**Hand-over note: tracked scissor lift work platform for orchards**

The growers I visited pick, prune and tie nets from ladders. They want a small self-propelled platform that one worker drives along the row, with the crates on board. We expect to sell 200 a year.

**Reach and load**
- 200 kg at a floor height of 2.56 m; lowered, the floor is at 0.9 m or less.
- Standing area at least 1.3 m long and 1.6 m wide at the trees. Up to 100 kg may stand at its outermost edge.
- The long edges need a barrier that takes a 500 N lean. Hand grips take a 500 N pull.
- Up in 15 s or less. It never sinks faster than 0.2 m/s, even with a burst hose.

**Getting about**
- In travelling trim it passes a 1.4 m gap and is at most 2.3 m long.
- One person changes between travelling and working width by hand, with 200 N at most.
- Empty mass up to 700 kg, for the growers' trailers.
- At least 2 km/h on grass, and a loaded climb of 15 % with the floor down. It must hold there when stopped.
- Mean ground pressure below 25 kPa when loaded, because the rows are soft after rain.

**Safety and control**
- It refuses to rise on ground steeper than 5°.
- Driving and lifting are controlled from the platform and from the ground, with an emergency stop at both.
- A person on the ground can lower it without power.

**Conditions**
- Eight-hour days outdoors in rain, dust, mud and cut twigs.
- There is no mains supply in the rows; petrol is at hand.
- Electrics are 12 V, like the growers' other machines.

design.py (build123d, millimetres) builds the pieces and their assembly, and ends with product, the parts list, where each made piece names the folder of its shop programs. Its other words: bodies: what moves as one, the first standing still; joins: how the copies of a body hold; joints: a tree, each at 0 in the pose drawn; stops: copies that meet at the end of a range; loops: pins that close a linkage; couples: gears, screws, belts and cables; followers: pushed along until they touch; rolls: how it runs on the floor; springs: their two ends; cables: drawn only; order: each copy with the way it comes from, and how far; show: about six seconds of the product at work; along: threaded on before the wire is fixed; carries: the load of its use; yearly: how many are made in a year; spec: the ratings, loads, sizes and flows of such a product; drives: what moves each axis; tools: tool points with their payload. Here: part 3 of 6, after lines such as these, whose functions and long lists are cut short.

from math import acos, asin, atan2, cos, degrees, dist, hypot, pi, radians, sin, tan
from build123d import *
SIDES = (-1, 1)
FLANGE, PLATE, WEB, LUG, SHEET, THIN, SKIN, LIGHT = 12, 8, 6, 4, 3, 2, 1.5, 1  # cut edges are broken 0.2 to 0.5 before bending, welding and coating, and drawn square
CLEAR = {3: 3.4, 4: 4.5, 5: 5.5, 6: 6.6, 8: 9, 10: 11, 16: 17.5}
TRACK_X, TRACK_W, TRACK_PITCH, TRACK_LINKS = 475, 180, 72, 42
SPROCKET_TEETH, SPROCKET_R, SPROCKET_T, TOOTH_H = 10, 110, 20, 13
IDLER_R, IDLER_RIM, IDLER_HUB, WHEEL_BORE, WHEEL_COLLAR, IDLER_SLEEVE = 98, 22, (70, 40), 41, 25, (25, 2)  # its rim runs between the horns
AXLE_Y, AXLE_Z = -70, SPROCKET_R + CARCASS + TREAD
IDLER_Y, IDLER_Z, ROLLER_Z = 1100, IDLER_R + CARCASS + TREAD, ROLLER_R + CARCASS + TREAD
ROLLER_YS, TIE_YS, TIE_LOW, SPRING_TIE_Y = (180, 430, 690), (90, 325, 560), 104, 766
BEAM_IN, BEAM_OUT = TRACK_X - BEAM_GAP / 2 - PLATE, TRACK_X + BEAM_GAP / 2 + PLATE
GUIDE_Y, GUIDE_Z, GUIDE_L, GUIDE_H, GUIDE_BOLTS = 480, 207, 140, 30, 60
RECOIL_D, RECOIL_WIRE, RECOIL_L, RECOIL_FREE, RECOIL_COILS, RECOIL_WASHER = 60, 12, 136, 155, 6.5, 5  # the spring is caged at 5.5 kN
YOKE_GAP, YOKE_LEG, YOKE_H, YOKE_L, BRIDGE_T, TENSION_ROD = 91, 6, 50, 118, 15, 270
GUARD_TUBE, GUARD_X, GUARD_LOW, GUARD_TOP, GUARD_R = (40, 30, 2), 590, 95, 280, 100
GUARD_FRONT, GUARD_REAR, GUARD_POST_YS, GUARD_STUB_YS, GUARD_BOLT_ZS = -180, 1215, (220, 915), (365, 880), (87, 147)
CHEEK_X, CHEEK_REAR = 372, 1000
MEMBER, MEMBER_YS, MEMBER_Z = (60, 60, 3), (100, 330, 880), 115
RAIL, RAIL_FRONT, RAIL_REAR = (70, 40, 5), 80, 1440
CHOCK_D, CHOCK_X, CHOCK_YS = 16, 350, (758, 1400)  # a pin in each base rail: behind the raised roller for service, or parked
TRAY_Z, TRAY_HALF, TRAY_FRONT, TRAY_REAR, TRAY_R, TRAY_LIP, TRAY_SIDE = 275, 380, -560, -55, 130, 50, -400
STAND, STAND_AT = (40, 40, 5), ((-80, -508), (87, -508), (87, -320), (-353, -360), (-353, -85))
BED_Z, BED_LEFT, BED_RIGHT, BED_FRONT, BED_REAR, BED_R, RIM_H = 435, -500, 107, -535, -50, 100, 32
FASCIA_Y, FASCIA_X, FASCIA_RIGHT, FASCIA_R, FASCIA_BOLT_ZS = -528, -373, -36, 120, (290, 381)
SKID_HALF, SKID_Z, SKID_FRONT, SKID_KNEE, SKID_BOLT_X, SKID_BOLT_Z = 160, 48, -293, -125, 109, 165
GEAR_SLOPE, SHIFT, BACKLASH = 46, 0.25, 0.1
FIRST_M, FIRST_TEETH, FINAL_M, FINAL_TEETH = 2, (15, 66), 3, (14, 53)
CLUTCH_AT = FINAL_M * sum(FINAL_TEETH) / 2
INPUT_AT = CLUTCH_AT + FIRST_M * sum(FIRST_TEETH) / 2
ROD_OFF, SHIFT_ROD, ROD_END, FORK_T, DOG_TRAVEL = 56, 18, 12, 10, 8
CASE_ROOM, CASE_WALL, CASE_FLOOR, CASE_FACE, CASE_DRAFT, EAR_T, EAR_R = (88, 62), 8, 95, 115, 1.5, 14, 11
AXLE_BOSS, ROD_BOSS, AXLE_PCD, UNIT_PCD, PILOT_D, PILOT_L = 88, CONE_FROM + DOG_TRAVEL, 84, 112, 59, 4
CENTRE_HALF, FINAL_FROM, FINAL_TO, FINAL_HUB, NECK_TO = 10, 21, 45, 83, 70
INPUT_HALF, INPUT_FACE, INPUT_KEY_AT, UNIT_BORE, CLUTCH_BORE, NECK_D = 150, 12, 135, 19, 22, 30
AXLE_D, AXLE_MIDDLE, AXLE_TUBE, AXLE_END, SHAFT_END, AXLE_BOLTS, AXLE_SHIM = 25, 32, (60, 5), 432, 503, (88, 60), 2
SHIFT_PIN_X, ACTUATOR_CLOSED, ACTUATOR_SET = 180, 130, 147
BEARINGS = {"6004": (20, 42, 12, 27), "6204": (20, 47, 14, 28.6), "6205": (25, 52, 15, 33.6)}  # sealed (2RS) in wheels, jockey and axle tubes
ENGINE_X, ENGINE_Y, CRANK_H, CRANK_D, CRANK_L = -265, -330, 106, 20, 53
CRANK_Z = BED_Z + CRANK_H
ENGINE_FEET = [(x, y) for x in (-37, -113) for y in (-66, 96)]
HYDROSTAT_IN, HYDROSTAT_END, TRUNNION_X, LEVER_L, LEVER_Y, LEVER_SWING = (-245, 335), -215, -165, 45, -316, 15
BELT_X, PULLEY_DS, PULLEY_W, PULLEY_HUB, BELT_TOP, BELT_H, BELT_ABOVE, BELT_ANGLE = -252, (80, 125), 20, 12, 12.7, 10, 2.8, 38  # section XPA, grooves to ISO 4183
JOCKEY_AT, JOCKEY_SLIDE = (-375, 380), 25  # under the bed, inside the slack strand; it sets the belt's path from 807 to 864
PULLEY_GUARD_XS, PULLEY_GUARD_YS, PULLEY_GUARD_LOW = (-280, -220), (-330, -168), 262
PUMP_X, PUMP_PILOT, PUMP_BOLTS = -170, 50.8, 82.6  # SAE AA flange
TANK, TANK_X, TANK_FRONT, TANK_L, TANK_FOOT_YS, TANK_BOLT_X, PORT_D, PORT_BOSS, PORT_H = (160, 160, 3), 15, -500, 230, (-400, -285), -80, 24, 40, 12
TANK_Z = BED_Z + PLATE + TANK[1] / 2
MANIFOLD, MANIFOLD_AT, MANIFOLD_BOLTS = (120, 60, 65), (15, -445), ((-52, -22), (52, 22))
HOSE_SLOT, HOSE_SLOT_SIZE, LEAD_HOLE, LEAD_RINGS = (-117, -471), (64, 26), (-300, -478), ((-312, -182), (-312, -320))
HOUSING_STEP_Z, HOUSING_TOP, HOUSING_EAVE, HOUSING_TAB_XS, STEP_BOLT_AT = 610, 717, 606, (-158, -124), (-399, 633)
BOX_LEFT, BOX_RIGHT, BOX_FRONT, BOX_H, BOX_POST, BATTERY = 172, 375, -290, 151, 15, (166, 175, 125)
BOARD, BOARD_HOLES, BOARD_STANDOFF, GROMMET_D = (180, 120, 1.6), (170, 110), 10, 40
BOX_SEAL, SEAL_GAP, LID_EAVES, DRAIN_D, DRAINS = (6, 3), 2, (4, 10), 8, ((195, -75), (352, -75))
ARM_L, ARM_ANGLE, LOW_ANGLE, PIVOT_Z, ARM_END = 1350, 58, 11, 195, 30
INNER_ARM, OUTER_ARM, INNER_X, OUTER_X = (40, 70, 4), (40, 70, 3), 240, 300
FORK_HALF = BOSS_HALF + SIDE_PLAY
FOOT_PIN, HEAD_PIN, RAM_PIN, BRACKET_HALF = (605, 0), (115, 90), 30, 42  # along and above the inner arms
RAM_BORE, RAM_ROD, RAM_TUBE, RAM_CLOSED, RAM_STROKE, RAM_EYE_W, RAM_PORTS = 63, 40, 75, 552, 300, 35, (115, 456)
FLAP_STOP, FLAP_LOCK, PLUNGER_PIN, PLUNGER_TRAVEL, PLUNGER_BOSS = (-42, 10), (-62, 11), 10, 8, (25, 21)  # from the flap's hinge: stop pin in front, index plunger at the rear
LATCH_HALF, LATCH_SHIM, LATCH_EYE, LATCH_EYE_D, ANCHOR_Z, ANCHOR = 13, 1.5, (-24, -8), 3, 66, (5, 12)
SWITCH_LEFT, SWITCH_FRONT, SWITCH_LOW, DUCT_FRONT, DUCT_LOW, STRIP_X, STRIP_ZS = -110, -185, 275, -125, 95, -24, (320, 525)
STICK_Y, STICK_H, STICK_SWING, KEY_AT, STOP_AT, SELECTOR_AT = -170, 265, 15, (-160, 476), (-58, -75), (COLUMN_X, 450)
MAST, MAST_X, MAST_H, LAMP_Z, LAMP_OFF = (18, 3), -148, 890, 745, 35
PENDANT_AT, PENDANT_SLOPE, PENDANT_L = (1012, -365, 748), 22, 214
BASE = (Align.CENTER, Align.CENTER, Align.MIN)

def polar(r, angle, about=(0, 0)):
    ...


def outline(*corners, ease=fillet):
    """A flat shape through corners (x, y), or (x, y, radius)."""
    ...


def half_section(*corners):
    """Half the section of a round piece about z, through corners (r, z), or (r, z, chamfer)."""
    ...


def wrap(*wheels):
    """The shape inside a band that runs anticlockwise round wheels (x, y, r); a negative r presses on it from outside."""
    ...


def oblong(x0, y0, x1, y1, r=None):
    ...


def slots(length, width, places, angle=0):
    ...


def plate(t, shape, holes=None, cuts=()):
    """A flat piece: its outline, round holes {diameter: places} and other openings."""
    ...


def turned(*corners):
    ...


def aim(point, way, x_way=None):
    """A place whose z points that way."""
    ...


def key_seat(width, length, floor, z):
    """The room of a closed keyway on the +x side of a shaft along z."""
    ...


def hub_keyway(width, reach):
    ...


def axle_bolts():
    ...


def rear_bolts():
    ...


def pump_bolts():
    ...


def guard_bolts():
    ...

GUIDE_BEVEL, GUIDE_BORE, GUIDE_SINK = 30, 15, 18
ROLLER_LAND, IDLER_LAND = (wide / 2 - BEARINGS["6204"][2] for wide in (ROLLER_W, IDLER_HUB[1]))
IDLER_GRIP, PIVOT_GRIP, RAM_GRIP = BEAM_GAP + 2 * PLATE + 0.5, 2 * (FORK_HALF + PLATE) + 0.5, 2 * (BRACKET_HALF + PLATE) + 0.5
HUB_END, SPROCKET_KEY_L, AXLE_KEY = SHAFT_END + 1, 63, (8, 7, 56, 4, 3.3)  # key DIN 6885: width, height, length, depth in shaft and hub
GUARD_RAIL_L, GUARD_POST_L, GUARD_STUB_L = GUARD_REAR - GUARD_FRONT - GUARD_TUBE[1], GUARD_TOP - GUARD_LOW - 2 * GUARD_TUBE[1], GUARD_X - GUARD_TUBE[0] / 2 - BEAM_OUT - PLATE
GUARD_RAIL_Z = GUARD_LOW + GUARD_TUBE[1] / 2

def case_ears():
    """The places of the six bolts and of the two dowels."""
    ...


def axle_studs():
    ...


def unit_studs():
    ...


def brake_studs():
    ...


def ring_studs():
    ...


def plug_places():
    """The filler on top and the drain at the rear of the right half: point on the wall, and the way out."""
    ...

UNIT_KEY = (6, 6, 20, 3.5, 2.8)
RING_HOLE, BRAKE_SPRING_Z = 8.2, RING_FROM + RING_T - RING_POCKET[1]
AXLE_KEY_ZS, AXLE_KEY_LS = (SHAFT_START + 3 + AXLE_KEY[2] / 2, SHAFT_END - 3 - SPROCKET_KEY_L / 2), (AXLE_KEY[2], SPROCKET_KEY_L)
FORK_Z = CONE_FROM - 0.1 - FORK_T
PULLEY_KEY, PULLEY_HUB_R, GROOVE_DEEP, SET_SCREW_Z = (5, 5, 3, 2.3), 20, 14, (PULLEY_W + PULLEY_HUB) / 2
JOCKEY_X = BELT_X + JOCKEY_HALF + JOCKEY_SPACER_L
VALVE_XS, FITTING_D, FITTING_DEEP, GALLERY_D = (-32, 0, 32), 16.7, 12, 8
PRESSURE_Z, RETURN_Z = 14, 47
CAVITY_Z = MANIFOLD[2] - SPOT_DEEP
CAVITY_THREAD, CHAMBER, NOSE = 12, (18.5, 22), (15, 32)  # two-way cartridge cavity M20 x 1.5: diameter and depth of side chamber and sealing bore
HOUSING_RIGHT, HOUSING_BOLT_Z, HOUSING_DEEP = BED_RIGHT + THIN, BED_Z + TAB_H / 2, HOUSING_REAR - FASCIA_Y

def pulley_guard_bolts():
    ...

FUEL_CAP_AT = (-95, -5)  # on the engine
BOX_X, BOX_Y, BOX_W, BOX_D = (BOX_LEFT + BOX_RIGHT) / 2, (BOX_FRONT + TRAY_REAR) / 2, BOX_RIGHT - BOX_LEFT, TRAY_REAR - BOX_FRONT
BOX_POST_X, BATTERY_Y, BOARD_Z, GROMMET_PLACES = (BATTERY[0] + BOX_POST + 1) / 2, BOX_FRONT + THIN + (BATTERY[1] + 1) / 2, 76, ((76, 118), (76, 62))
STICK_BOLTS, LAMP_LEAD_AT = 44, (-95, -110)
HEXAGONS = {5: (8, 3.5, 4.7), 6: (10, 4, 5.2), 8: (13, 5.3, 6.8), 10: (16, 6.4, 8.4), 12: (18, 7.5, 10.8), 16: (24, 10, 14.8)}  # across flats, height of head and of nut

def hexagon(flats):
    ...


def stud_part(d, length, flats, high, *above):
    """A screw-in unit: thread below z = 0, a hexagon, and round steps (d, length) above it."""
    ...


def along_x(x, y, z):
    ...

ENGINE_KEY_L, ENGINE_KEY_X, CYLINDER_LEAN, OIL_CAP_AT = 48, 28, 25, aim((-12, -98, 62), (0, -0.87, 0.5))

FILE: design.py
def make_engine_block():
    barrel = aim((-65, 0, CRANK_H), (0, *polar(1, CYLINDER_LEAN)), (1, 0, 0))
    with BuildPart() as engine:
        extrude(Plane.YZ.offset(-127) * outline((-48, 14), (75, 14), (75, 184, 18), (-78, 184, 18), (-78, 52, 10), (-48, 52)), amount=120)  # crankcase
        extrude(oblong(-127, -81, -23, 111, 6) - slots(14, 9, ENGINE_FEET, 90), amount=15)
        with Locations(barrel):
            Cylinder(42, 145, align=BASE)
            with Locations(*[(0, 0, 92 + 9 * k) for k in range(6)]):
                Box(106, 104, 3)  # fins
            with Locations((0, 0, 157)):
                Box(100, 92, 28)  # head
            with Locations((0, 0, 184)):
                Box(86, 66, 27)
        with Locations((-45, 150, 180)):
            Cylinder(15, 55, align=BASE)
        extrude(Plane.XY.offset(228) * oblong(-98, 112, -6, 228, 14), amount=88)  # silencer
        with Locations(*[(x, y, 170) for x in (-35, -110) for y in (-45, 45)]):
            Box(20, 25, 35, align=BASE)  # tank brackets
        with Locations(along_x(-100, -92, 140)):
            Cylinder(29, 92, align=BASE)  # starter motor
        with Locations(along_x(-175, 170, 170)):
            Cylinder(17, 70, align=BASE)  # carburettor
        with Locations(OIL_CAP_AT):
            Cylinder(14, 40, align=(Align.CENTER, Align.CENTER, Align.MAX))
        with Locations(along_x(-8, 0, CRANK_H)):
            Cylinder(62, 8, align=BASE)
            Cylinder(CRANK_D / 2 + 0.05, 90, mode=Mode.SUBTRACT)
    return engine.part


def make_engine_cowl():
    with BuildPart() as cowl:
        with BuildSketch(Plane.YZ.offset(-127)):
            with Locations((0, CRANK_H)):
                Circle(103)
                Rectangle(120, 110, rotation=CYLINDER_LEAN, align=(Align.MIN, Align.CENTER))
            add(oblong(-104, 12, 0, 132, 14))
        extrude(amount=-76)
        fillet(cowl.faces().sort_by(Axis.X)[0].edges(), 8)
        with Locations(along_x(-200, 0, CRANK_H)):
            Cylinder(98, 73, align=BASE, mode=Mode.SUBTRACT)
        extrude(Plane.XY.offset(205) * oblong(-166, -140, -120, 82), amount=20, mode=Mode.SUBTRACT)  # under the tank
    return cowl.part


def make_recoil_starter():
    with BuildPart() as starter:
        with Locations(aim((-203, 0, CRANK_H), (-1, 0, 0))):
            add(turned((0, 0), (90, 0), (90, 6), (84, 8), (78, 42, 8), (0, 42)))
            with PolarLocations(62, 14):
                with Locations((0, 0, 42)):
                    Box(44, 9, 36, mode=Mode.SUBTRACT)
        extrude(Plane.YZ.offset(-232) * slots(70, 18, [(-50, CRANK_H - 70)], -35), amount=18)  # pull handle
    return starter.part


def make_air_cleaner():
    with BuildPart() as cleaner:
        extrude(Plane.YZ.offset(-175) * oblong(132, 58, 232, 205, 22), amount=-72)
        fillet(cleaner.faces().sort_by(Axis.X)[0].edges(), 14)
    return cleaner.part


def make_fuel_tank():
    with BuildPart() as tank:
        extrude(Plane.XY.offset(205) * oblong(-165, -135, -18, 80, 28), amount=118)
        fillet(tank.faces().sort_by(Axis.Z)[-1].edges(), 18)
        with Locations((*FUEL_CAP_AT, 323)):
            Cylinder(30, 28, align=BASE)
        with Locations((-118, -122, 135)):
            Cylinder(13, 72, align=BASE)  # fuel cock and cup
    return tank.part


def make_oil_cap():
    with BuildPart() as cap:
        with Locations(OIL_CAP_AT):
            Cylinder(16, 8, align=BASE)
            Box(28, 6, 20, align=BASE)
    return cap.part


def keyed_shaft(start, end, key_at, key_length):
    """A 20 mm shaft along z with a 5 mm keyway on +x."""
    with BuildPart() as shaft:
        revolve(half_section((0, start, ), (CRANK_D / 2, start, 1), (CRANK_D / 2, end, 1), (0, end)), Axis.Z)
        add(key_seat(PULLEY_KEY[0] - 0.02, key_length, CRANK_D / 2 - PULLEY_KEY[2], key_at), mode=Mode.SUBTRACT)
    return shaft.part


def make_crankshaft():
    return keyed_shaft(-50, CRANK_L, ENGINE_KEY_X, ENGINE_KEY_L)


COUPLING_X, COUPLING_L, COUPLING_SCREW, PUMP_SHAFT, PUMP_PORT_AT = -229, 48, (20, 0, 8), 12.7, 42


def make_coupling():
    with BuildPart() as coupling:
        revolve(half_section((10, 0), (20, 0), (20, 17), (19, 17), (19, 29), (20, 29), (20, COUPLING_L), (PUMP_SHAFT / 2, COUPLING_L), (PUMP_SHAFT / 2, 22), (10, 22)), Axis.Z)
        extrude(hub_keyway(PULLEY_KEY[0], CRANK_D / 2 + PULLEY_KEY[3]), amount=22, mode=Mode.SUBTRACT)
        extrude(hub_keyway(3.2, 8), amount=COUPLING_L, mode=Mode.SUBTRACT)
        with Locations(aim(COUPLING_SCREW, (1, 0, 0))):
            Cylinder(3, 20, mode=Mode.SUBTRACT)
    return coupling.part


def pump_ports():
    return [((s * 38, 0, PUMP_PORT_AT), (s, 0, 0)) for s in SIDES]


def make_pump_body():
    with BuildPart() as pump:
        extrude(slots(106, 64, [(0, 0)], 45) - slots(9.2, 9, pump_bolts(), 45), amount=10)
        Cylinder(32, 72, align=BASE)
        with Locations(aim((0, 0, PUMP_PORT_AT), (1, 0, 0))):
            Cylinder(14, 76)
        with Locations((0, 0, PUMP_PORT_AT)):
            Cylinder(15.1, 12.2, mode=Mode.SUBTRACT)
        with Locations((0, 0, -6)):
            Cylinder(PUMP_PILOT / 2, 6, align=BASE)
            Cylinder(PUMP_SHAFT / 2 + 0.05, 68, align=BASE, mode=Mode.SUBTRACT)
        with Locations(*[aim(*port) for port in pump_ports()]):
            Cylinder(FITTING_D / 2, 2 * FITTING_DEEP, mode=Mode.SUBTRACT)
    return pump.part


def make_pump_shaft():
    with BuildPart() as shaft:
        with Locations((0, 0, -32)):
            Cylinder(PUMP_SHAFT / 2, 92, align=BASE)
        with Locations((0, 0, PUMP_PORT_AT)):
            Cylinder(15, 12)  # driving gear
        extrude(Plane.XY.offset(-30) * oblong(0, -1.6, 7.8, 1.6), amount=18)
    return shaft.part


def line_point(along, off=0):
    """y and z of a point of the transaxle, along its line of shafts and to the front below it."""
    return polar(off, 270 - GEAR_SLOPE, polar(along, 180 - GEAR_SLOPE, (AXLE_Y, AXLE_Z)))


CLUTCH_YZ, INPUT_YZ, ROD_YZ = line_point(CLUTCH_AT), line_point(INPUT_AT), line_point(CLUTCH_AT, ROD_OFF)
HYDROSTAT_KEY_X, HYDROSTAT_KEY_L, SLEEVE_D, TRUNNION_D = BELT_X + 6, 28, 30, 14
BYPASS_AT, BYPASS_L = aim((TRUNNION_X, *polar(40, 40, (-220, 307))), (0, *polar(1, 40))), 60


def make_hydrostat_case():
    studs = [line_point(INPUT_AT + x, y) for x, y in unit_studs()]
    with BuildPart() as case:
        with Locations(along_x(-CASE_FACE - 10, *INPUT_YZ)):
            Cylinder(66, 10, align=BASE)
        extrude(Plane.YZ.offset(HYDROSTAT_END) * wrap((*INPUT_YZ, 45), (*HYDROSTAT_IN, 47)), amount=-HYDROSTAT_END - CASE_FACE - 10)
        fillet(case.faces().sort_by(Axis.X)[0].edges(), 6)
        with Locations(*[along_x(-CASE_FACE - 10, y, z) for y, z in studs]):
            Cylinder(CLEAR[8] / 2, 10, align=BASE, mode=Mode.SUBTRACT)
        with Locations(along_x(-INPUT_HALF - 6, *INPUT_YZ)):
            Cylinder(SLEEVE_D / 2 + 0.05, 45, align=BASE, mode=Mode.SUBTRACT)
        with Locations(along_x(-INPUT_HALF - 36.1, *INPUT_YZ)):
            Cylinder(28.1, 30.2, align=BASE, mode=Mode.SUBTRACT)
        with Locations(along_x(HYDROSTAT_END, *HYDROSTAT_IN)):
            Cylinder(CRANK_D / 2 + 0.05, 46, align=BASE, mode=Mode.SUBTRACT)
        with Locations(aim((TRUNNION_X, LEVER_Y + 6.5, HYDROSTAT_IN[1]), (0, 1, 0))):
            Cylinder(16, 25, align=BASE)
            Cylinder(TRUNNION_D / 2 + 0.05, 30, align=BASE, mode=Mode.SUBTRACT)
        with Locations(BYPASS_AT):
            Cylinder(12, 30, align=BASE)
            with Locations((0, 0, 20)):
                Cylinder(18, BYPASS_L - 20, align=BASE)  # coil of the bypass valve
    return case.part


def unit_bore(start, end):
    with BuildPart() as bore:
        with BuildSketch(Plane.XY.offset(start)):
            Circle(UNIT_BORE / 2)
            add(hub_keyway(UNIT_KEY[0], UNIT_BORE / 2 + UNIT_KEY[4]))
        extrude(amount=end - start)
    return bore.part


def make_hydrostat_output():
    with BuildPart() as sleeve:
        revolve(half_section((0, CASE_FACE + 6), (SLEEVE_D / 2, CASE_FACE + 6), (SLEEVE_D / 2, INPUT_HALF + 6), (28, INPUT_HALF + 6), (28, INPUT_HALF + 36), (0, INPUT_HALF + 36)), Axis.Z)  # with the motor's barrel
        add(unit_bore(CASE_FACE, INPUT_HALF + 1), mode=Mode.SUBTRACT)
    return sleeve.part


def make_hydrostat_input():
    return keyed_shaft(BELT_X - PULLEY_W / 2 - 2, HYDROSTAT_END + 45, HYDROSTAT_KEY_X, HYDROSTAT_KEY_L)


def make_hydrostat_lever():
    with BuildPart() as lever:
        extrude(wrap((0, 0, 13), (0, LEVER_L, 8)), amount=6, both=True)
        Cylinder(TRUNNION_D / 2, 35, align=(Align.CENTER, Align.CENTER, Align.MAX))
        with Locations((0, LEVER_L)):
            Cylinder(3.1, 12, mode=Mode.SUBTRACT)
    return lever.part


BRAKE_SEAT = 40


def make_brake_body():
    with BuildPart() as brake:
        revolve(half_section((17, 0), (64, 0), (64, 8), (50, 8), (50, 18), (64, 18), (64, 49, 1), (17, 49), (17, 17.2), (46, 17.2), (46, 8), (17, 8)), Axis.Z)
        with Locations(*brake_studs()):
            Cylinder(7, BRAKE_SEAT, align=BASE)
        with Locations(*[(x, y, 49) for x, y in brake_studs()]):
            CounterBoreHole(CLEAR[6] / 2, 5.5, 49 - BRAKE_SEAT)
        with Locations(aim((*polar(60, GEAR_SLOPE - 90), 42), (*polar(1, GEAR_SLOPE - 90), 0))):
            add(turned((0, 0), (4, 0), (4, 50), (8, 52), (8, 74, 2), (0, 74)))  # hand release, for towing
    return brake.part


def make_brake_rotor():
    with BuildPart() as rotor:
        revolve(half_section((0, 8.3), (45, 8.3), (45, 16.9), (16, 16.9), (16, 33), (0, 33)), Axis.Z)
        add(unit_bore(0, 40), mode=Mode.SUBTRACT)
    return rotor.part


EYE, EYE_SLOTS, ACTUATOR_ROD = 22, (PLATE + 0.4, 12.4), 20


def fork_eye(z, slot, way):
    with BuildPart() as eye:
        with Locations((0, 0, z + 4 * way)):
            Box(18, EYE, 26)
        with Locations((0, 0, z)):
            Box(20, slot, 24, mode=Mode.SUBTRACT)
        with Locations(aim((0, 0, z), (0, 1, 0))):
            Cylinder(3.1, EYE, mode=Mode.SUBTRACT)
    return eye.part


def actuator_housing(motor_d, motor_l):
    with BuildPart() as housing:
        add(fork_eye(0, EYE_SLOTS[0], 1))
        extrude(Plane.XY.offset(16) * slots(42 + motor_d, 40, [(-1 - motor_d / 2, 0)]), amount=28)
        with Locations((0, 0, 44)):
            Cylinder(15, ACTUATOR_CLOSED - 64, align=BASE)
            Cylinder(ACTUATOR_ROD / 2 + 0.1, ACTUATOR_CLOSED, align=BASE, mode=Mode.SUBTRACT)
        with Locations((-19 - motor_d / 2, 0, 44)):
            Cylinder(motor_d / 2, motor_l, align=BASE)
    return housing.part


def make_actuator_housing():
    return actuator_housing(32, 52)


def make_clutch_actuator_housing():
    return actuator_housing(38, 66)


def make_actuator_rod():
    with BuildPart() as rod:
        add(fork_eye(ACTUATOR_CLOSED, EYE_SLOTS[1], -1))
        with Locations((0, 0, 44)):
            Cylinder(ACTUATOR_ROD / 2, ACTUATOR_CLOSED - 60, align=BASE)
    return rod.part


def make_v_belt():
    line = wrap((ENGINE_Y, CRANK_Z, PULLEY_DS[0] / 2), (*JOCKEY_AT, PULLEY_DS[0] / 2), (*HYDROSTAT_IN, PULLEY_DS[1] / 2)).wire()
    start, way = line @ 0, line % 0
    out = Vector(way.Y, -way.X, 0)
    out = out if Face(line).is_inside(start - out) else -out
    low = BELT_TOP / 2 - BELT_H * tan(radians(BELT_ANGLE / 2))
    with BuildPart() as belt:
        section = outline((BELT_ABOVE, -BELT_TOP / 2), (BELT_ABOVE, BELT_TOP / 2), (BELT_ABOVE - BELT_H, low), (BELT_ABOVE - BELT_H, -low))
        sweep(Plane(origin=start, x_dir=out, z_dir=way) * section, path=line, binormal=None)
    return belt.part


def ram_eye(z, way):
    with BuildPart() as eye:
        with BuildSketch(Plane.YZ):
            with Locations((0, z)):
                Circle(RAM_PIN)
            add(oblong(-22, z, 22, z + way * 36))
            with Locations((0, z)):
                Circle(RAM_PIN / 2 + 0.05, mode=Mode.SUBTRACT)
        extrude(amount=RAM_EYE_W / 2, both=True)
    return eye.part


RAM_NECK, RAM_FLOOR, RAM_PISTON, RAM_PORT_X = 34, 116, 40, RAM_TUBE / 2 + 8


def make_ram_barrel():
    r, gland, front = RAM_TUBE / 2, RAM_FLOOR + RAM_PISTON + RAM_STROKE, RAM_CLOSED - RAM_NECK - 6
    with BuildPart() as barrel:
        revolve(half_section((0, RAM_NECK), (r, RAM_NECK, 8), (r, 218), (r + 1.5, 220), (r + 1.5, 226), (r, 228), (r, front - 12), (r - 1, front - 11), (r, front - 10), (r, front, 2), (RAM_ROD / 2 + 0.05, front), (RAM_ROD / 2 + 0.05, gland),
                             (RAM_BORE / 2, gland), (RAM_BORE / 2, RAM_FLOOR), (0, RAM_FLOOR)), Axis.Z)
        add(ram_eye(0, 1))
        for z, way in zip(RAM_PORTS, ((-1, 0, 0), (0, 1, 0))):
            with Locations(aim(Vector(way) * RAM_PORT_X + (0, 0, z), way)):
                Cylinder(13, 13, align=(Align.CENTER, Align.CENTER, Align.MAX))
                Cylinder(FITTING_D / 2, FITTING_DEEP, align=(Align.CENTER, Align.CENTER, Align.MAX), mode=Mode.SUBTRACT)
    return barrel.part


def make_ram_rod():
    with BuildPart() as rod:
        revolve(half_section((0, RAM_FLOOR), (RAM_BORE / 2 - 0.05, RAM_FLOOR), (RAM_BORE / 2 - 0.05, RAM_FLOOR + RAM_PISTON), (RAM_ROD / 2, RAM_FLOOR + RAM_PISTON), (RAM_ROD / 2, RAM_CLOSED - RAM_NECK), (0, RAM_CLOSED - RAM_NECK)), Axis.Z)
        add(ram_eye(RAM_CLOSED, -1))
    return rod.part


SPIGOT, VALVE_SPIGOT, ELBOW_SPIGOT, STRAINER_SPIGOT, FILTER_SPIGOT = 30, 45, 18, 39, 20  # its reach, and its height on each unit


def with_spigot(unit, z):
    """A screw-in unit with a hose's spigot toward +x."""
    with BuildPart() as fitting:
        add(unit)
        with Locations(aim((0, 0, z), (1, 0, 0))):
            Cylinder(7, SPIGOT, align=BASE)
    return fitting.part


def make_holding_valve():
    return with_spigot(stud_part(FITTING_D, 11, 32, 58, (34, 42), (14, 12)), VALVE_SPIGOT)


def make_release_knob():
    return stud_part(12, 25, 17, 4, (8, 10), (28, 12))  # pulls the holding valve open from beside the machine


def make_hose_elbow():
    return with_spigot(stud_part(FITTING_D, 11, 20, 8, (18, 20)), ELBOW_SPIGOT)


def make_hose_nipple():
    with BuildPart() as adapter:
        add(stud_part(FITTING_D, 11, 20, 9, (14, 16)))
        Cylinder(GALLERY_D / 2, 60, mode=Mode.SUBTRACT)
    return adapter.part


def cartridge(high, *above):
    """A two-way cartridge: its nose seals in the cavity's bore, and oil passes between the nose's end and the neck."""
    top, land, tip = 1 - CAVITY_THREAD, -CHAMBER[1] - 2, 1 - NOSE[1]
    with BuildPart() as valve:
        add(stud_part(20, -top, 24, high, *above))
        revolve(half_section((0, top), (7, top), (7, land), (NOSE[0] / 2 - 0.02, land), (NOSE[0] / 2 - 0.02, tip, 0.5), (0, tip)), Axis.Z)
    return valve.part


def make_relief_valve():
    return cartridge(12, (16, 14))


def make_flow_valve():
    port = RETURN_Z - CAVITY_Z
    with BuildPart() as valve:
        add(cartridge(10))
        with Locations((0, 0, -NOSE[1])):
            Cylinder(GALLERY_D / 2, NOSE[1] + port + 3.5, align=BASE, mode=Mode.SUBTRACT)
        with Locations(aim((0, 0, port), (0, 1, 0))):
            Cylinder(3, 20, mode=Mode.SUBTRACT)
    return valve.part


def make_unloading_valve():
    return cartridge(12, (14, 16), (36, 44), (14, 8))


def make_strainer():
    with BuildPart() as strainer:
        add(with_spigot(stud_part(PORT_D, PORT_H, 30, 10, (20, 39)), STRAINER_SPIGOT))
        Cylinder(10, 100, align=(Align.CENTER, Align.CENTER, Align.MAX))
    return strainer.part


def make_filler_cap():
    return stud_part(PORT_D, PORT_H, 30, 6, (44, 20))


def make_return_filter():
    with BuildPart() as unit:
        add(with_spigot(stud_part(PORT_D, PORT_H, 36, 8, (44, 28)), FILTER_SPIGOT))
        Cylinder(10, 110, align=(Align.CENTER, Align.CENTER, Align.MAX))
    return unit.part


def make_oil_plug():
    with BuildPart() as plug:
        revolve(half_section((0, 2), (8, 2, 0.5), (8, -8, 0.8), (0, -8)), Axis.Z)
        extrude(Plane.XY.offset(2) * hexagon(8), amount=-5, mode=Mode.SUBTRACT)
    return plug.part


SENSOR_STUD = RAIL[2] - 0.5


def make_sensor():
    return stud_part(12, SENSOR_STUD, 17, 4, (12, 30))


POLE, POLE_AT = (16, 12), (62, 68)


def make_battery():
    with BuildPart() as battery:
        Box(*BATTERY, align=BASE)
        fillet(battery.edges().filter_by(Axis.Z), 5)
        with Locations(*[(s * POLE_AT[0], POLE_AT[1], BATTERY[2]) for s in SIDES]):
            Cylinder(POLE[0] / 2, POLE[1], align=BASE)
    return battery.part


def make_battery_pad():
    return plate(BOX_H - BATTERY[2] + 0.5, Rectangle(160, 50))  # the lid's screws press it 0.5 onto the battery


def pole_cover(reach, grip=0):
    """An insulating cover on a battery post."""
    with BuildPart() as cover:
        with BuildSketch():
            if reach:
                add(slots(26 + reach, 26, [(reach / 2, 0)]))
            else:
                Circle(13)
        extrude(amount=POLE[1] + 8)
        fillet(cover.faces().sort_by(Axis.Z)[-1].edges(), 3)
        Cylinder((POLE[0] - grip) / 2, POLE[1], align=BASE, mode=Mode.SUBTRACT)
    return cover.part

def make_lid_seal():
    edge = lambda grow, r: RectangleRounded(BOX_W + grow, BOX_D + grow, r)
    return plate(BOX_SEAL[1], edge(BOX_SEAL[0], 4), cuts=[edge(-BOX_SEAL[0], 1)])


def make_chock_pin():
    r, ball = CHOCK_D / 2, 3
    with BuildPart() as pin:
        revolve(half_section((0, 8), (r + 3, 8, 1), (r + 3, 0), (r, 0), (r, -RAIL[0] - 15, 2.4), (0, -RAIL[0] - 15)), Axis.Z)
        with Locations((0, 18, 4)):
            Torus(18, 1.3)  # ring
        with Locations((r + 1 - ball, 0, -RAIL[0] - 2.2)):
            Sphere(ball)  # sprung ball
    return pin.part


PLUNGER_THREAD, PLUNGER_HEX = 26, 8


def make_plunger_body():
    with BuildPart() as body:
        add(stud_part(16, PLUNGER_THREAD, 19, PLUNGER_HEX))
        Cylinder(PLUNGER_PIN / 2 + 0.03, 3 * PLUNGER_THREAD, mode=Mode.SUBTRACT)
    return body.part


def make_plunger_pin():
    r, tip, top = PLUNGER_PIN / 2, -PLUNGER_THREAD - PLUNGER_TRAVEL, PLUNGER_HEX + 29
    return turned((0, tip), (r, tip, 0.6), (r, PLUNGER_HEX), (9, PLUNGER_HEX), (9, top - 12), (15.5, top - 9), (15.5, top, 3), (0, top))


def make_spring_anchor():
    r, long = ANCHOR[0] / 2, ANCHOR[1]
    return turned((0, 0), (r, 0, 0.4), (r, long - 3.3), (r - 0.8, long - 3.3), (r - 0.8, long - 1.7), (r, long - 1.7), (r, long, 0.4), (0, long))


def make_standoff():
    return plate(BOARD_STANDOFF, hexagon(5.5), {3: [(0, 0)]})


def grommet(hole, t):
    r, lip = hole / 2, min(3, hole / 8)
    return turned((r - 2.5, -lip), (r + lip, -lip, lip / 3), (r + lip, 0), (r, 0), (r, t), (r + lip, t), (r + lip, t + lip, lip / 3), (r - 2.5, t + lip))


def make_slot_grommet():
    edge = lambda grow: slots(HOSE_SLOT_SIZE[0] + 2 * grow, HOSE_SLOT_SIZE[1] + 2 * grow, [(0, 0)])
    with BuildPart() as grommet:
        for z, high, grow in ((-3, 3, 3), (0, PLATE, 0), (PLATE, 3, 3)):
            extrude(Plane.XY.offset(z) * (edge(grow) - edge(-2.5)), amount=high)
    return grommet.part


def make_tube_plug():
    cap, r = MAST[0] / 2, MAST[0] / 2 - MAST[1] + 0.04
    return turned((0, -10), (r, -10, 0.8), (r, 0), (cap, 0), (cap, 3, 1), (0, 3))


def make_lead_bush():
    return turned((2.5, -8), (6, -8, 0.8), (6, 0), (8, 0), (8, 2, 0.6), (2.5, 2))


def make_cable_gland():
    with BuildPart() as gland:
        add(stud_part(16, 8, 19, 3.5, (15.2, 2), (21.2, 15), (17, 4.5)))
        Cylinder(4.5, 60, mode=Mode.SUBTRACT)
    return gland.part


DEVICE_D, DEVICE_L = 22, 42


def make_stop_button():
    return turned((0, -DEVICE_L), (DEVICE_D / 2, -DEVICE_L), (DEVICE_D / 2, 0), (15, 0), (15, 8), (10, 9), (10, 13), (21, 14), (21, 21), (14, 26), (0, 27))


def make_selector():
    with BuildPart() as switch:
        revolve(half_section((0, -DEVICE_L), (DEVICE_D / 2, -DEVICE_L), (DEVICE_D / 2, 0), (15, 0), (15, 9, 2), (0, 9)), Axis.Z)
        extrude(slots(28, 7, [(0, 0)]), amount=24)
    return switch.part


def make_device_nut():
    return plate(6, hexagon(28), {DEVICE_D: [(0, 0)]})


STICK_PIVOT, STICK_BALL = -14, 11


def make_joystick_base():
    gate = lambda z: 5 / cos(radians(STICK_SWING)) + (z - STICK_PIVOT) * tan(radians(STICK_SWING))
    with BuildPart() as base:
        extrude(oblong(-28, -22, 28, 22, 4), amount=-48)
        with Locations((0, 0, STICK_PIVOT)):
            Sphere(STICK_BALL + 0.05, mode=Mode.SUBTRACT)
        revolve(half_section((0, STICK_PIVOT), (gate(STICK_PIVOT), STICK_PIVOT), (gate(0), 0), (0, 0)), Axis.Z, mode=Mode.SUBTRACT)
        with Locations(*[(s * STICK_BOLTS / 2, 0) for s in SIDES]):
            Cylinder(2, 20, mode=Mode.SUBTRACT)
    return base.part


def make_joystick_lever():
    with BuildPart() as lever:
        Sphere(STICK_BALL)
        Cylinder(5, STICK_H - STICK_PIVOT - 50, align=BASE)
    return lever.part


def make_joystick_knob():
    with BuildPart() as knob:
        Cylinder(8, 42, align=BASE)
        with Locations((0, 0, 48)):
            Sphere(16)
    return knob.part


def make_terminal_strip():
    with BuildPart() as terminals:
        extrude(oblong(-12, STRIP_ZS[0] - 10, 12, STRIP_ZS[1] + 10), amount=18)
        with Locations(*[(0, STRIP_ZS[0] + 14 * k + 5, 18) for k in range(1, 14)]):
            Box(24, 10, 12, mode=Mode.SUBTRACT)
        with Locations(*[(0, z) for z in STRIP_ZS]):
            Cylinder(2, 10, align=BASE, mode=Mode.SUBTRACT)
    return terminals.part


LAMP_D, LAMP_BASE_H, LAMP_GREEN_H, LAMP_CLEAR_H = 44, 14, 38, 82


def make_lamp_base():
    return turned((0, -10), (6, -10), (6, 0), (LAMP_D / 2 + 3, 0), (LAMP_D / 2 + 3, LAMP_BASE_H, 2), (0, LAMP_BASE_H))


def lens(high):
    return turned((LAMP_D / 2 - 2, 0), (LAMP_D / 2, 0), (LAMP_D / 2, high, 1), (0, high), (0, high - 2), (LAMP_D / 2 - 2, high - 2))


PENDANT_BUTTON_XS = [42 + 24 * k for k in range(7)]  # the stop, four for driving and two for lifting


def make_pendant_case():
    with BuildPart() as case:
        extrude(Plane.XZ * outline((0, -14), (26, -27, 8), (PENDANT_L, -27, 10), (PENDANT_L, 27, 10), (26, 27, 8), (0, 14)), amount=28, both=True)
        fillet(case.faces().filter_by(Axis.Y).edges(), 5)
        with Locations(aim((0, 0, 0), (-1, 0, 0))):
            Cylinder(12, 10, align=BASE)
    return case.part


def make_pendant_buttons():
    with BuildPart() as buttons:
        extrude(Plane.XY.offset(27) * oblong(PENDANT_BUTTON_XS[0] - 10, -4, PENDANT_BUTTON_XS[-1] + 10, 4), amount=1)
        with Locations(*[(x, 0, 27) for x in PENDANT_BUTTON_XS]):
            Cylinder(10, 9, align=BASE)
    return buttons.part


def make_pendant_sleeve():
    with BuildPart() as sleeve:
        with Locations(aim((-10, 0, 0), (-1, 0, 0))):
            Cone(11, 6.5, 80, align=BASE)
    return sleeve.part


# ---------------------------------------------------------------- where each copy stands, what it is joined to, and when it goes in

PLACES, BODIES, JOINS = {}, {"frame": []}, []
UP, DOWN, FORE, AFT, LEFT, RIGHT = (0, 0, 1), (0, 0, -1), (0, -1, 0), (0, 1, 0), (-1, 0, 0), (1, 0, 0)
SIDE_NAMES = {-1: "left", 1: "right"}


def put(name, body, *places):
    """Notes copies of a piece on a body, and gives their names."""
    known = PLACES.setdefault(name, [])
    names = [f"{name}-{len(known) + k + 1}" for k in range(len(places))]
    known += places
    BODIES.setdefault(body, []).extend(names)
    return names


def place_of(copy):
    name, _, number = copy.rpartition("-")
    return PLACES[name][int(number) - 1]


def copies(name, piece):
    return [place * piece for place in PLACES[name]]


def join(kind, these, those):
    """Joins each of these to each of those."""
    JOINS.extend([a, b, kind] for a in these for b in those)


def join_each(kind, these, those):
    JOINS.extend([a, b, kind] for a, b in zip(these, those, strict=True))


def xyz(vector):
    return [round(v, 4) + 0.0 for v in vector]


def way_in(place, way):
    return xyz((place * Pos(way)).position - place.position)


def point_in(place, point):
    return xyz((place * Pos(point)).position)


def fit(names, way, travel=100):
    return [{"put": list(names), "from": xyz(way), "travel": travel}]


def one_by_one(names, way, travel=100):
    return [step for name in names for step in fit([name], way, travel)]


def axial(names, travel=40, sign=1):
    """Each copy comes in along its own z."""
    ways = {}
    for name in names:
        ways.setdefault(tuple(way_in(place_of(name), (0, 0, sign))), []).append(name)
    return [step for way, same in ways.items() for step in fit(same, way, travel)]


def singly(names, travel=40, onward=()):
    """Each copy comes in by itself along its own z, after those moves."""
    return [{"put": [name], "path": [way_in(place_of(name), (0, 0, travel)), *map(xyz, onward)]} for name in names]


def group(name, steps, way=None, travel=300, path=None):
    return [{"group": name, "steps": steps}, {"put": [f"@{name}"], "path": [xyz(move) for move in path]} if path else {"put": [f"@{name}"], "from": xyz(way), "travel": travel}]


def first(names):
    return [{"put": list(names)}]


def side_on(x, y=0, z=0):
    """A piece drawn in (y, z), or a tube, that runs from x to the right."""
    return along_x(x, y, z)


def side_at(s, x, t, y=0, z=0):
    """The same on side s, from x outward over t."""
    return side_on(x if s > 0 else -x - t, y, z)


def front_on(y, x=0, z=0):
    """A piece drawn in (x, z) that runs from y to the front."""
    return aim((x, y, z), FORE, RIGHT)


def handed(s, y, t, x, z):
    """The same, t thick, on side s: turned over on the left."""
    return front_on(y, x, z) if s > 0 else aim((-x, y - t, z), AFT, LEFT)


def lengthwise(x, y, z):
    return aim((x, y, z), AFT, RIGHT)


def outward(s, x, y, z):
    return aim((s * x, y, z), (s, 0, 0), UP)


def bearing(name, place, outer_body, inner_body):
    return put(f"Outer ring {name}", outer_body, place), put(f"Inner ring {name}", inner_body, place)


def key_at(floor, z):
    return aim((floor, 0, z), RIGHT, UP)


QUARTER, HALF_TURN = Rot(0, 0, 90), Rot(0, 0, 180)


def lay_axle_keys(name, body, at, z):
    return put(name, body, *[side * key_at(AXLE_D / 2 - AXLE_KEY[3], z) for side in (at, at * HALF_TURN)])


def lay_chassis():
    body = "frame"
    members = put("Cross member", body, *[side_on(-BEAM_IN, y, MEMBER_Z) for y in MEMBER_YS])
    steps, cheeks = first(members), []
    for s in SIDES:
        out = (s, 0, 0)
        cheek = put("Cheek", body, side_at(s, CHEEK_X, WEB))
        rail = put("Base rail" if s < 0 else "Switch rail", body, aim((s * CHEEK_X, RAIL_FRONT, PIVOT_Z), AFT, (0, 0, -s)))
        tabs = put("Tapped tab", body, *[front_on(RAIL_REAR, x, z) for x, z in rear_bolts() if x * s > 0])
        lugs = put("Pivot lug", body, *[side_at(s, x, PLATE) for x in (OUTER_X - FORK_HALF - PLATE, OUTER_X + FORK_HALF)])
        rest = put("Post", body, Pos(s * OUTER_X, MEMBER_YS[1], MEMBER_Z + MEMBER[1] / 2))
        foot = put("Post", body, aim((s * SKID_BOLT_X, MEMBER_YS[0], MEMBER_Z - MEMBER[1] / 2), DOWN))
        lug = put("Clutch lug", body, Pos(s * (SHIFT_PIN_X + ACTUATOR_SET), ROD_YZ[0], ROD_YZ[1] - PLATE / 2) * Rot(0, 0, 90 - 90 * s))
        inner = put("Inner track plate", body, side_at(s, BEAM_IN, PLATE))
        ties = put("Beam tie", body, *[front_on(y + LUG, s * TRACK_X) for y in TIE_YS]) + put("Spring tie", body, front_on(SPRING_TIE_Y + FLANGE, s * TRACK_X))
        guide = put("Spring guide", body, lengthwise(s * TRACK_X, SPRING_TIE_Y + FLANGE, IDLER_Z))
        outer = put("Outer track plate", body, side_at(s, BEAM_OUT - PLATE, PLATE))
        seat = put("Guide seat", body, Pos(s * TRACK_X, GUIDE_Y, GUIDE_Z))
        join("weld", cheek, members + rail + lug), join("weld", tabs, rail), join("weld", lugs + foot, members[:1]), join("weld", rest, members[1:2])
        join("weld", inner, members), join("weld", ties + seat, inner + outer), join("weld", guide, ties[-1:])
        steps += fit(lugs, FORE) + fit(rest, UP) + fit(foot, DOWN) + fit(cheek, out) + fit(rail, UP) + fit(tabs, out) + fit(lug, FORE, 300) + fit(inner, out) + fit(ties, out) + fit(guide, out) + fit(outer, out) + fit(seat, UP)
        cheeks += cheek
    tray = put("Tray", body, Pos(0, 0, TRAY_Z - SHEET))
    lip = put("Tray lip", body, Pos(0, 0, TRAY_Z - TRAY_LIP))
    straps = put("Skid strap", body, *[front_on(SKID_FRONT + PLATE, s * SKID_BOLT_X, SKID_BOLT_Z) for s in SIDES])
    stands = put("Stand", body, *[Pos(x, y, TRAY_Z) * Rot(0, 0, turn) for (x, y), turn in zip(STAND_AT, (-90, -90, 0, 180, 180))])
    box = Pos(BOX_X, BOX_Y, TRAY_Z)
    posts = put("Box post", body, *[box * Pos(s * BOX_POST_X, 0) for s in SIDES], side_on(BOX_X - BOX_H / 2, BATTERY_Y + (BATTERY[1] + BOX_POST + 1) / 2, TRAY_Z + BOX_POST / 2))
    walls = put("Box front", body, box) + put("Box back", body, box)
    bed = put("Engine bed", body, Pos(0, 0, BED_Z - PLATE))
    rim = put("Bed rim", body, Pos(0, 0, BED_Z - PLATE - RIM_H))
    uprights = put("Pump bracket", body, side_on(PUMP_X - PLATE, ENGINE_Y, CRANK_Z))
    uprights += put("Tapped tab", body, *[front_on(FASCIA_Y + PLATE, x, HOUSING_BOLT_Z) * QUARTER for x in HOUSING_TAB_XS])
    hanger = put("Speed lug", body, front_on(LEVER_Y + PLATE / 2, TRUNNION_X + ACTUATOR_SET, HYDROSTAT_IN[1] + LEVER_L)) + put("Jockey bracket", body, side_on(JOCKEY_X, *JOCKEY_AT))
    hanger += put("Tapped tab", body, *[front_on(PULLEY_GUARD_YS[1] - THIN, x, z) for x, z in pulley_guard_bolts()]) + put("Harness ring", body, *[Pos(x, y, BED_Z - PLATE) for x, y in LEAD_RINGS])
    join("weld", tray, cheeks + lip + straps + stands + posts + walls), join("weld", walls[1:], walls[:1]), join("weld", bed, stands + rim + uprights + hanger)
    steps += fit(tray, UP) + fit(lip, FORE, 200) + fit(straps, DOWN) + fit(stands + posts, UP, 200) + one_by_one(walls, UP, 200)
    return steps + group("engine bed", first(bed) + fit(rim, UP) + fit(uprights, UP) + fit(hanger, DOWN), UP)


def case_place(s):
    """A half of the transaxle: x along its line of shafts, z outward."""
    return aim((0, AXLE_Y, AXLE_Z), (s, 0, 0), (0, *polar(1, 180 - GEAR_SLOPE)))


def lay_case_half(s):
    """One half with its bearings, seals, clutch, half shaft and final gear."""
    side, at, inward = SIDE_NAMES[s], case_place(s), (-s, 0, 0)
    axle, pinion_body, shifter = f"{side} sprocket", f"{side} pinion", f"{side} shifter"
    case = put(f"{side.title()} case", "frame", at)
    rings = [bearing("6205", at * Pos(0, 0, AXLE_BOSS), "frame", axle), bearing("6004", at * Pos(CLUTCH_AT, 0, CASE_FLOOR), "frame", "clutch shaft"), bearing("6004", at * Pos(INPUT_AT, 0, CASE_FLOOR), "frame", "input shaft")]
    facing_in = lambda x, y, z: at * aim((x, y, z), DOWN)
    seals = put("Axle seal", "frame", facing_in(0, 0, CASE_FACE - PILOT_L)) + put("Input seal", "frame", facing_in(INPUT_AT, 0, CASE_FACE)) + put("Rod seal", "frame", facing_in(CLUTCH_AT, s * ROD_OFF, CASE_FACE))
    cup = put("Brake ring", f"{side} brake ring", at * Pos(CLUTCH_AT, 0))
    guides = put("Ring screw", "frame", *[facing_in(CLUTCH_AT + x, y, CASE_FLOOR) for x, y in ring_studs()])
    springs = put("Brake spring", "frame", *[at * Pos(CLUTCH_AT + x, y, BRAKE_SPRING_Z) for x, y in ring_studs()])
    spring = put("Clutch spring", "clutch shaft", at * Pos(CLUTCH_AT, 0, NECK_TO))
    pinion = put("Clutch pinion", pinion_body, at * Pos(CLUTCH_AT, 0) * Rot(0, 0, s * 360 / FINAL_TEETH[0]))  # one tooth on, its dogs lie against the centre gear's
    cone = put("Brake cone", pinion_body, at * Pos(CLUTCH_AT, 0))
    fork = put("Shift fork", shifter, at * Pos(CLUTCH_AT, 0, FORK_Z) * Rot(0, 0, 90 * s))
    rod = put("Shift rod", shifter, outward(s, FORK_Z + FORK_T, *ROD_YZ))
    screw = put("Cap screw M10x25", shifter, facing_in(CLUTCH_AT, s * ROD_OFF, FORK_Z))
    turned_at = at * HALF_TURN
    shaft, spacer, gear = (put(name, axle, turned_at * Pos(0, 0, z)) for name, z in (("Half shaft", 0), ("Gear spacer", FINAL_HUB), ("Final gear", 0)))
    drive_keys = lay_axle_keys("Axle key", axle, turned_at, AXLE_KEY_ZS[0])
    washer, bolt = put("End washer", axle, facing_in(0, 0, FINAL_FROM)), put("Bolt M10x20", axle, facing_in(0, 0, FINAL_FROM - LUG))
    join("press", case, [outer[0] for outer, _ in rings] + seals), join("press", shaft, rings[0][1] + drive_keys), join("press", pinion, cone)
    steps = first(case) + [step for outer, inner in rings for step in fit(outer + inner, inward, 120)] + fit(springs, inward, 100) + fit(cup, inward, 100) + axial(guides, 110) + fit(seals, (s, 0, 0), 30)
    steps += fit(shaft, (s, 0, 0), 110) + fit(spacer, inward, 100) + axial(drive_keys, 20) + fit(spring, inward, 100)
    slider = group(f"{side} pinion", first(pinion) + fit(cone, (s, 0, 0), 40), way_in(at, (0, -s, 0)), 70)
    steps += group(f"{side} clutch", first(fork) + fit(rod, (s, 0, 0)) + axial(screw) + slider, inward, 200)
    return steps + fit(gear, inward, 80) + axial(washer) + axial(bolt), rings


def lay_axle_housing(s):
    side, at, out = SIDE_NAMES[s], case_place(s), (s, 0, 0)
    tube, inner = put("Axle tube", "frame", at), put("Case flange", "frame", at * Pos(0, 0, CASE_FACE))
    outer = put("Axle flange", "frame", side_at(s, CHEEK_X - AXLE_SHIM - FLANGE, FLANGE, AXLE_Y, AXLE_Z))
    screws = put("Cap screw M8x20", "frame", *[at * Pos(x, y, CASE_FACE + PLATE) for x, y in axle_studs()])
    outer_race, inner_race = bearing("6205", at * Pos(0, 0, AXLE_END - BEARINGS["6205"][2]), "frame", f"{side} sprocket")
    join("weld", tube, inner + outer), join("press", tube, outer_race), join("press", inner_race, [f"Half shaft-{1 + (s > 0)}"])
    return group(f"{side} axle housing", first(tube) + fit(inner, (-s, 0, 0), 30) + fit(outer, out), out, 400) + singly(screws, 30) + fit(outer_race + inner_race, out)


def lay_actuator(name, place, housing_body, rod_body, onward=()):
    """An actuator and the two bolts that pin it; they come in from the front or from below."""
    unit = put(f"{name} housing", housing_body, place) + put(f"{name} rod", rod_body, place * Pos(0, 0, ACTUATOR_SET - ACTUATOR_CLOSED))
    s = 1 if Vector(way_in(place, AFT)).dot(Vector(0, 1, 1)) < 0 else -1
    pins = [(body, place * aim((0, s * EYE / 2, z), (0, s, 0)), place * aim((0, -s * EYE / 2, z), (0, -s, 0))) for body, z in ((housing_body, 0), (rod_body, ACTUATOR_SET))]
    bolts, nuts = [put("Cap screw M6x30", body, head)[0] for body, head, _ in pins], [put("Lock nut M6", body, tail)[0] for body, _, tail in pins]
    return unit, singly(bolts, 32) + singly(nuts, 12, onward)


def lay_transaxle():
    at = case_place(1)
    (left, left_rings), (right, right_rings) = lay_case_half(-1), lay_case_half(1)
    clutch, centre = (put(name, "clutch shaft", at * Pos(CLUTCH_AT, 0)) for name in ("Clutch shaft", "Centre gear"))
    line = at * Pos(INPUT_AT, 0)
    shaft = put("Input shaft", "input shaft", line)
    keys = put("Input key", "input shaft", *[line * key_at(UNIT_BORE / 2 - UNIT_KEY[3], s * INPUT_KEY_AT) for s in SIDES])
    bolts, dowel_places = case_ears()
    dowels = put("Dowel", "frame", *[at * Pos(x, y, -10) for x, y in dowel_places])
    screws = put("Cap screw M8x25", "frame", *[at * Pos(x, y, EAR_T) for x, y in bolts])  # the joint takes liquid gasket
    plugs = [put(name, "frame", at * aim(*place))[0] for name, place in zip(("Vent plug", "Oil plug"), plug_places())]
    brake = put("Brake body", "frame", line * Pos(0, 0, CASE_FACE)) + put("Brake rotor", "input shaft", line * Pos(0, 0, CASE_FACE))
    brake_screws = put("Cap screw M6x50", "frame", *[line * Pos(x, y, CASE_FACE + BRAKE_SEAT) for x, y in brake_studs()])
    join("press", clutch, centre), join("press", shaft, keys), join("press", dowels, ["Right case-1"])
    join("glue", clutch, left_rings[1][1] + right_rings[1][1]), join("glue", shaft, left_rings[2][1] + right_rings[2][1])
    steps = right + fit(shaft, LEFT, 200) + group("clutch shaft", first(clutch) + fit(centre, LEFT, 130), LEFT, 200) + fit(dowels, LEFT, 30) + group("left half", left, LEFT, 250) + axial(screws, 30) + axial(plugs, 20)
    steps += axial(keys, 20) + fit(brake, RIGHT, 60) + axial(brake_screws, 55) + lay_axle_housing(-1) + lay_axle_housing(1)
    mounts = put("Bolt M10x20", "frame", *[outward(s, CHEEK_X + WEB, AXLE_Y + y, AXLE_Z + z) for s in SIDES for y, z in axle_bolts()])
    shims = put("Axle shim", "frame", *[side_at(s, CHEEK_X - AXLE_SHIM, AXLE_SHIM, AXLE_Y, AXLE_Z) for s in SIDES])
    steps = group("transaxle", steps, DOWN, 330) + fit(shims, DOWN) + axial(mounts, 25)

    left_line = case_place(-1) * Pos(INPUT_AT, 0)
    unit = put("Hydrostat case", "frame", Pos()) + put("Hydrostat output", "input shaft", left_line)
    unit += put("Hydrostat input", "hydrostat input", outward(1, 0, *HYDROSTAT_IN)) + put("Hydrostat lever", "speed lever", front_on(LEVER_Y, TRUNNION_X, HYDROSTAT_IN[1]))
    unit_screws = put("Cap screw M8x20", "frame", *[left_line * Pos(x, y, CASE_FACE + 10) for x, y in unit_studs()])
    shaft_key, wheel, screw = lay_pulley("Drive pulley", "hydrostat input", *HYDROSTAT_IN, ["Hydrostat input-1"], "Pulley key", HYDROSTAT_KEY_X)
    steps += [{"put": unit, "path": [[-45, 0, 0], [0, 300, 0], [0, 0, 400]]}] + singly(unit_screws, 25) + axial(shaft_key, 15) + [{"put": wheel, "path": [[-40, 0, 0], [0, 0, -400]]}] + axial(screw, 15)
    for s in SIDES:
        name = SIDE_NAMES[s]
        actuator, pins = lay_actuator("Clutch actuator", aim((s * (SHIFT_PIN_X + ACTUATOR_SET), *ROD_YZ), (-s, 0, 0), AFT), "frame", f"{name} shifter")
        steps += [{"put": actuator, "path": [[0, -45, 0], [0, 0, -250]]}] + pins
    actuator, pins = lay_actuator("Actuator", aim((TRUNNION_X + ACTUATOR_SET, LEVER_Y, HYDROSTAT_IN[1] + LEVER_L), LEFT, UP), "speed actuator", "speed rod", [(0, 0, 20), (0, -133, 0), (0, 0, -60), (-550, 0, 0)])
    return steps + [{"put": actuator, "path": [[0, 0, 20], [0, -110, 0], [0, 0, -60], [-550, 0, 0]]}] + pins


def lay_pin(name, d, grip, body, centre, way, onward=()):
    at = aim(centre, way) * Pos(0, 0, grip / 2 - 0.25)
    return singly(put(name, body, at), grip + 15, onward) + axial(put(f"Circlip {d}", body, at * aim((0, 0, -grip), DOWN)), 14)


def lay_wheel(name, body, centre, land, carrier):
    """A wheel and its two bearings, whose inner rings stay with the carrier."""
    wheel = put(name, body, centre)
    rings = [bearing("6204", centre * aim((0, 0, s * land), (0, 0, s)), body, carrier) for s in SIDES]
    join("press", wheel, [outer[0] for outer, _ in rings])
    return wheel, [outer + inner for outer, inner in rings]


def lay_undercarriage(s):
    side, out, inward, x = SIDE_NAMES[s], (s, 0, 0), (-s, 0, 0), s * TRACK_X
    steps = []
    for k, y in enumerate(ROLLER_YS, 1):
        centre = outward(s, TRACK_X, y, ROLLER_Z)
        wheel, rings = lay_wheel("Track roller", f"{side} roller {k}", centre, ROLLER_LAND, "frame")
        axle = put("Roller axle", "frame", centre)
        join("press", axle, [pair[1] for pair in rings])
        steps += group(f"{side} roller {k}", first(wheel) + fit(rings[0], inward, 30) + fit(axle, out, 110) + fit(rings[1], out, 40), DOWN, 150)
    steps += axial(put("Bolt M10x140", "frame", *[outward(s, BEAM_OUT, y, ROLLER_Z) for y in ROLLER_YS]), 150)
    steps += singly(put("Lock nut M10", "frame", *[aim((s * BEAM_IN, y, ROLLER_Z), inward) for y in ROLLER_YS]), 22, [(0, 0, -100)])

    yoke, on_line = f"{side} yoke", lambda y: front_on(y, x, IDLER_Z)
    face = IDLER_Y - YOKE_L
    legs = put("Yoke leg", yoke, *[Pos(x, 0, 0) * side_at(t, YOKE_GAP / 2, YOKE_LEG, IDLER_Y, IDLER_Z) for t in SIDES])
    bridge = put("Yoke bridge", yoke, on_line(face + BRIDGE_T))
    rod = put("Tension rod", yoke, lengthwise(x, face + BRIDGE_T, IDLER_Z))
    seat = SPRING_TIE_Y + FLANGE + RECOIL_L
    nuts = put("Nut M16", yoke, on_line(face), on_line(seat + RECOIL_WASHER + HEXAGONS[16][2]), on_line(SPRING_TIE_Y))
    washer, spring = put("Spring seat", yoke, on_line(seat + RECOIL_WASHER)), put("Recoil spring", yoke, on_line(seat))
    join("weld", bridge, legs)
    steps += group(yoke, first(bridge) + fit(legs, AFT, 150) + fit(rod, FORE, 30) + one_by_one(nuts[:2] + washer + spring, FORE, 280), AFT, 440) + fit(nuts[2:], FORE, 42)
    centre = outward(s, TRACK_X, IDLER_Y, IDLER_Z)
    wheel, rings = lay_wheel("Idler", f"{side} idler", centre, IDLER_LAND, yoke)
    sleeve = put("Idler sleeve", yoke, centre * Pos(0, 0, -IDLER_LAND))
    spacers = put("Idler spacer", yoke, *[centre * aim((0, 0, t * IDLER_HUB[1] / 2), (0, 0, t)) for t in SIDES])
    steps += group(f"{side} idler", first(wheel) + fit(rings[0], inward, 30) + fit(sleeve, out, 40) + fit(rings[1], out, 30) + axial(spacers, 10), AFT, 200)
    steps += lay_pin("Idler pin", 20, IDLER_GRIP, yoke, (x, IDLER_Y, IDLER_Z), out)

    top = GUIDE_Z + PLATE
    steps += fit(put("Track guide", "frame", aim((x, GUIDE_Y - GUIDE_L / 2, top + GUIDE_H / 2), AFT, UP)), UP, 40)
    steps += axial(put("Cap screw M8x20", "frame", *[Pos(x, GUIDE_Y + t * GUIDE_BOLTS / 2, top + GUIDE_H - GUIDE_SINK) for t in SIDES]))

    axle, at = f"{side} sprocket", case_place(s) * HALF_TURN
    drive_keys = lay_axle_keys("Sprocket key", axle, at, AXLE_KEY_ZS[1])
    hub, sprocket = put("Sprocket hub", axle, at), put("Sprocket", axle, side_on(x - SPROCKET_T / 2, AXLE_Y, AXLE_Z))
    join("press", drive_keys, [f"Half shaft-{1 + (s > 0)}"]), join("weld", hub, sprocket)
    steps += axial(drive_keys, 20) + group(axle, first(hub) + fit(sprocket, out, 40), out, 100)
    steps += axial(put("End washer", axle, at * Pos(0, 0, HUB_END))) + axial(put("Bolt M10x20", axle, at * Pos(0, 0, HUB_END + LUG)))
    # The endless belt is hooked over the sprocket and levered on from the side. With the seat nut backed off, the cage nut draws the idler 45 forward: 90 of slack
    steps += [{"put": put("Rubber track", "frame", side_on(x)), "in_place": "wound"}]

    hoop = put("Guard hoop", "frame", Pos(s * GUARD_X, 0, 0))
    rail = put("Guard rail", "frame", lengthwise(s * GUARD_X, GUARD_FRONT + GUARD_TUBE[1] / 2, GUARD_RAIL_Z))
    posts = put("Guard post", "frame", *[Pos(s * GUARD_X, y, GUARD_LOW + GUARD_TUBE[1]) for y in GUARD_POST_YS])
    stubs = put("Guard stub", "frame", *[side_at(s, BEAM_OUT + PLATE, GUARD_STUB_L, y, GUARD_RAIL_Z) for y in GUARD_STUB_YS])
    flanges = put("Guard flange", "frame", *[side_at(s, BEAM_OUT, PLATE, y) for y in GUARD_STUB_YS])
    join("weld", hoop, rail + posts), join("weld", rail, posts + stubs), join_each("weld", stubs, flanges)
    steps += group(f"{side} guard", first(hoop) + fit(rail, out, 60) + fit(posts, out, 60) + fit(stubs, inward) + fit(flanges, inward), out, 150)
    return steps + axial(put("Cap screw M8x16", "frame", *[outward(s, BEAM_OUT + PLATE, y, z) for y, z in guard_bolts()]), 25)


ENGINE, TANK_PLACE, MANIFOLD_PLACE = Pos(ENGINE_X, ENGINE_Y, BED_Z), front_on(TANK_FRONT + TANK_L, TANK_X, TANK_Z), Pos(*MANIFOLD_AT, TRAY_Z)
PUMP_PLACE, BOARD_PLACE = outward(1, PUMP_X, ENGINE_Y, CRANK_Z), front_on(TRAY_REAR - THIN - BOARD_STANDOFF, BOX_X, TRAY_Z + BOARD_Z)


def lay_pulley(name, body, y, z, shaft, key_name, key_x):
    at = outward(1, BELT_X, y, z)
    shaft_key = put(key_name, body, at * key_at(CRANK_D / 2 - PULLEY_KEY[2], key_x - BELT_X))
    join("press", shaft_key, shaft)
    return shaft_key, put(name, body, at), put("Set screw", body, at * aim((PULLEY_HUB_R, 0, SET_SCREW_Z), RIGHT))
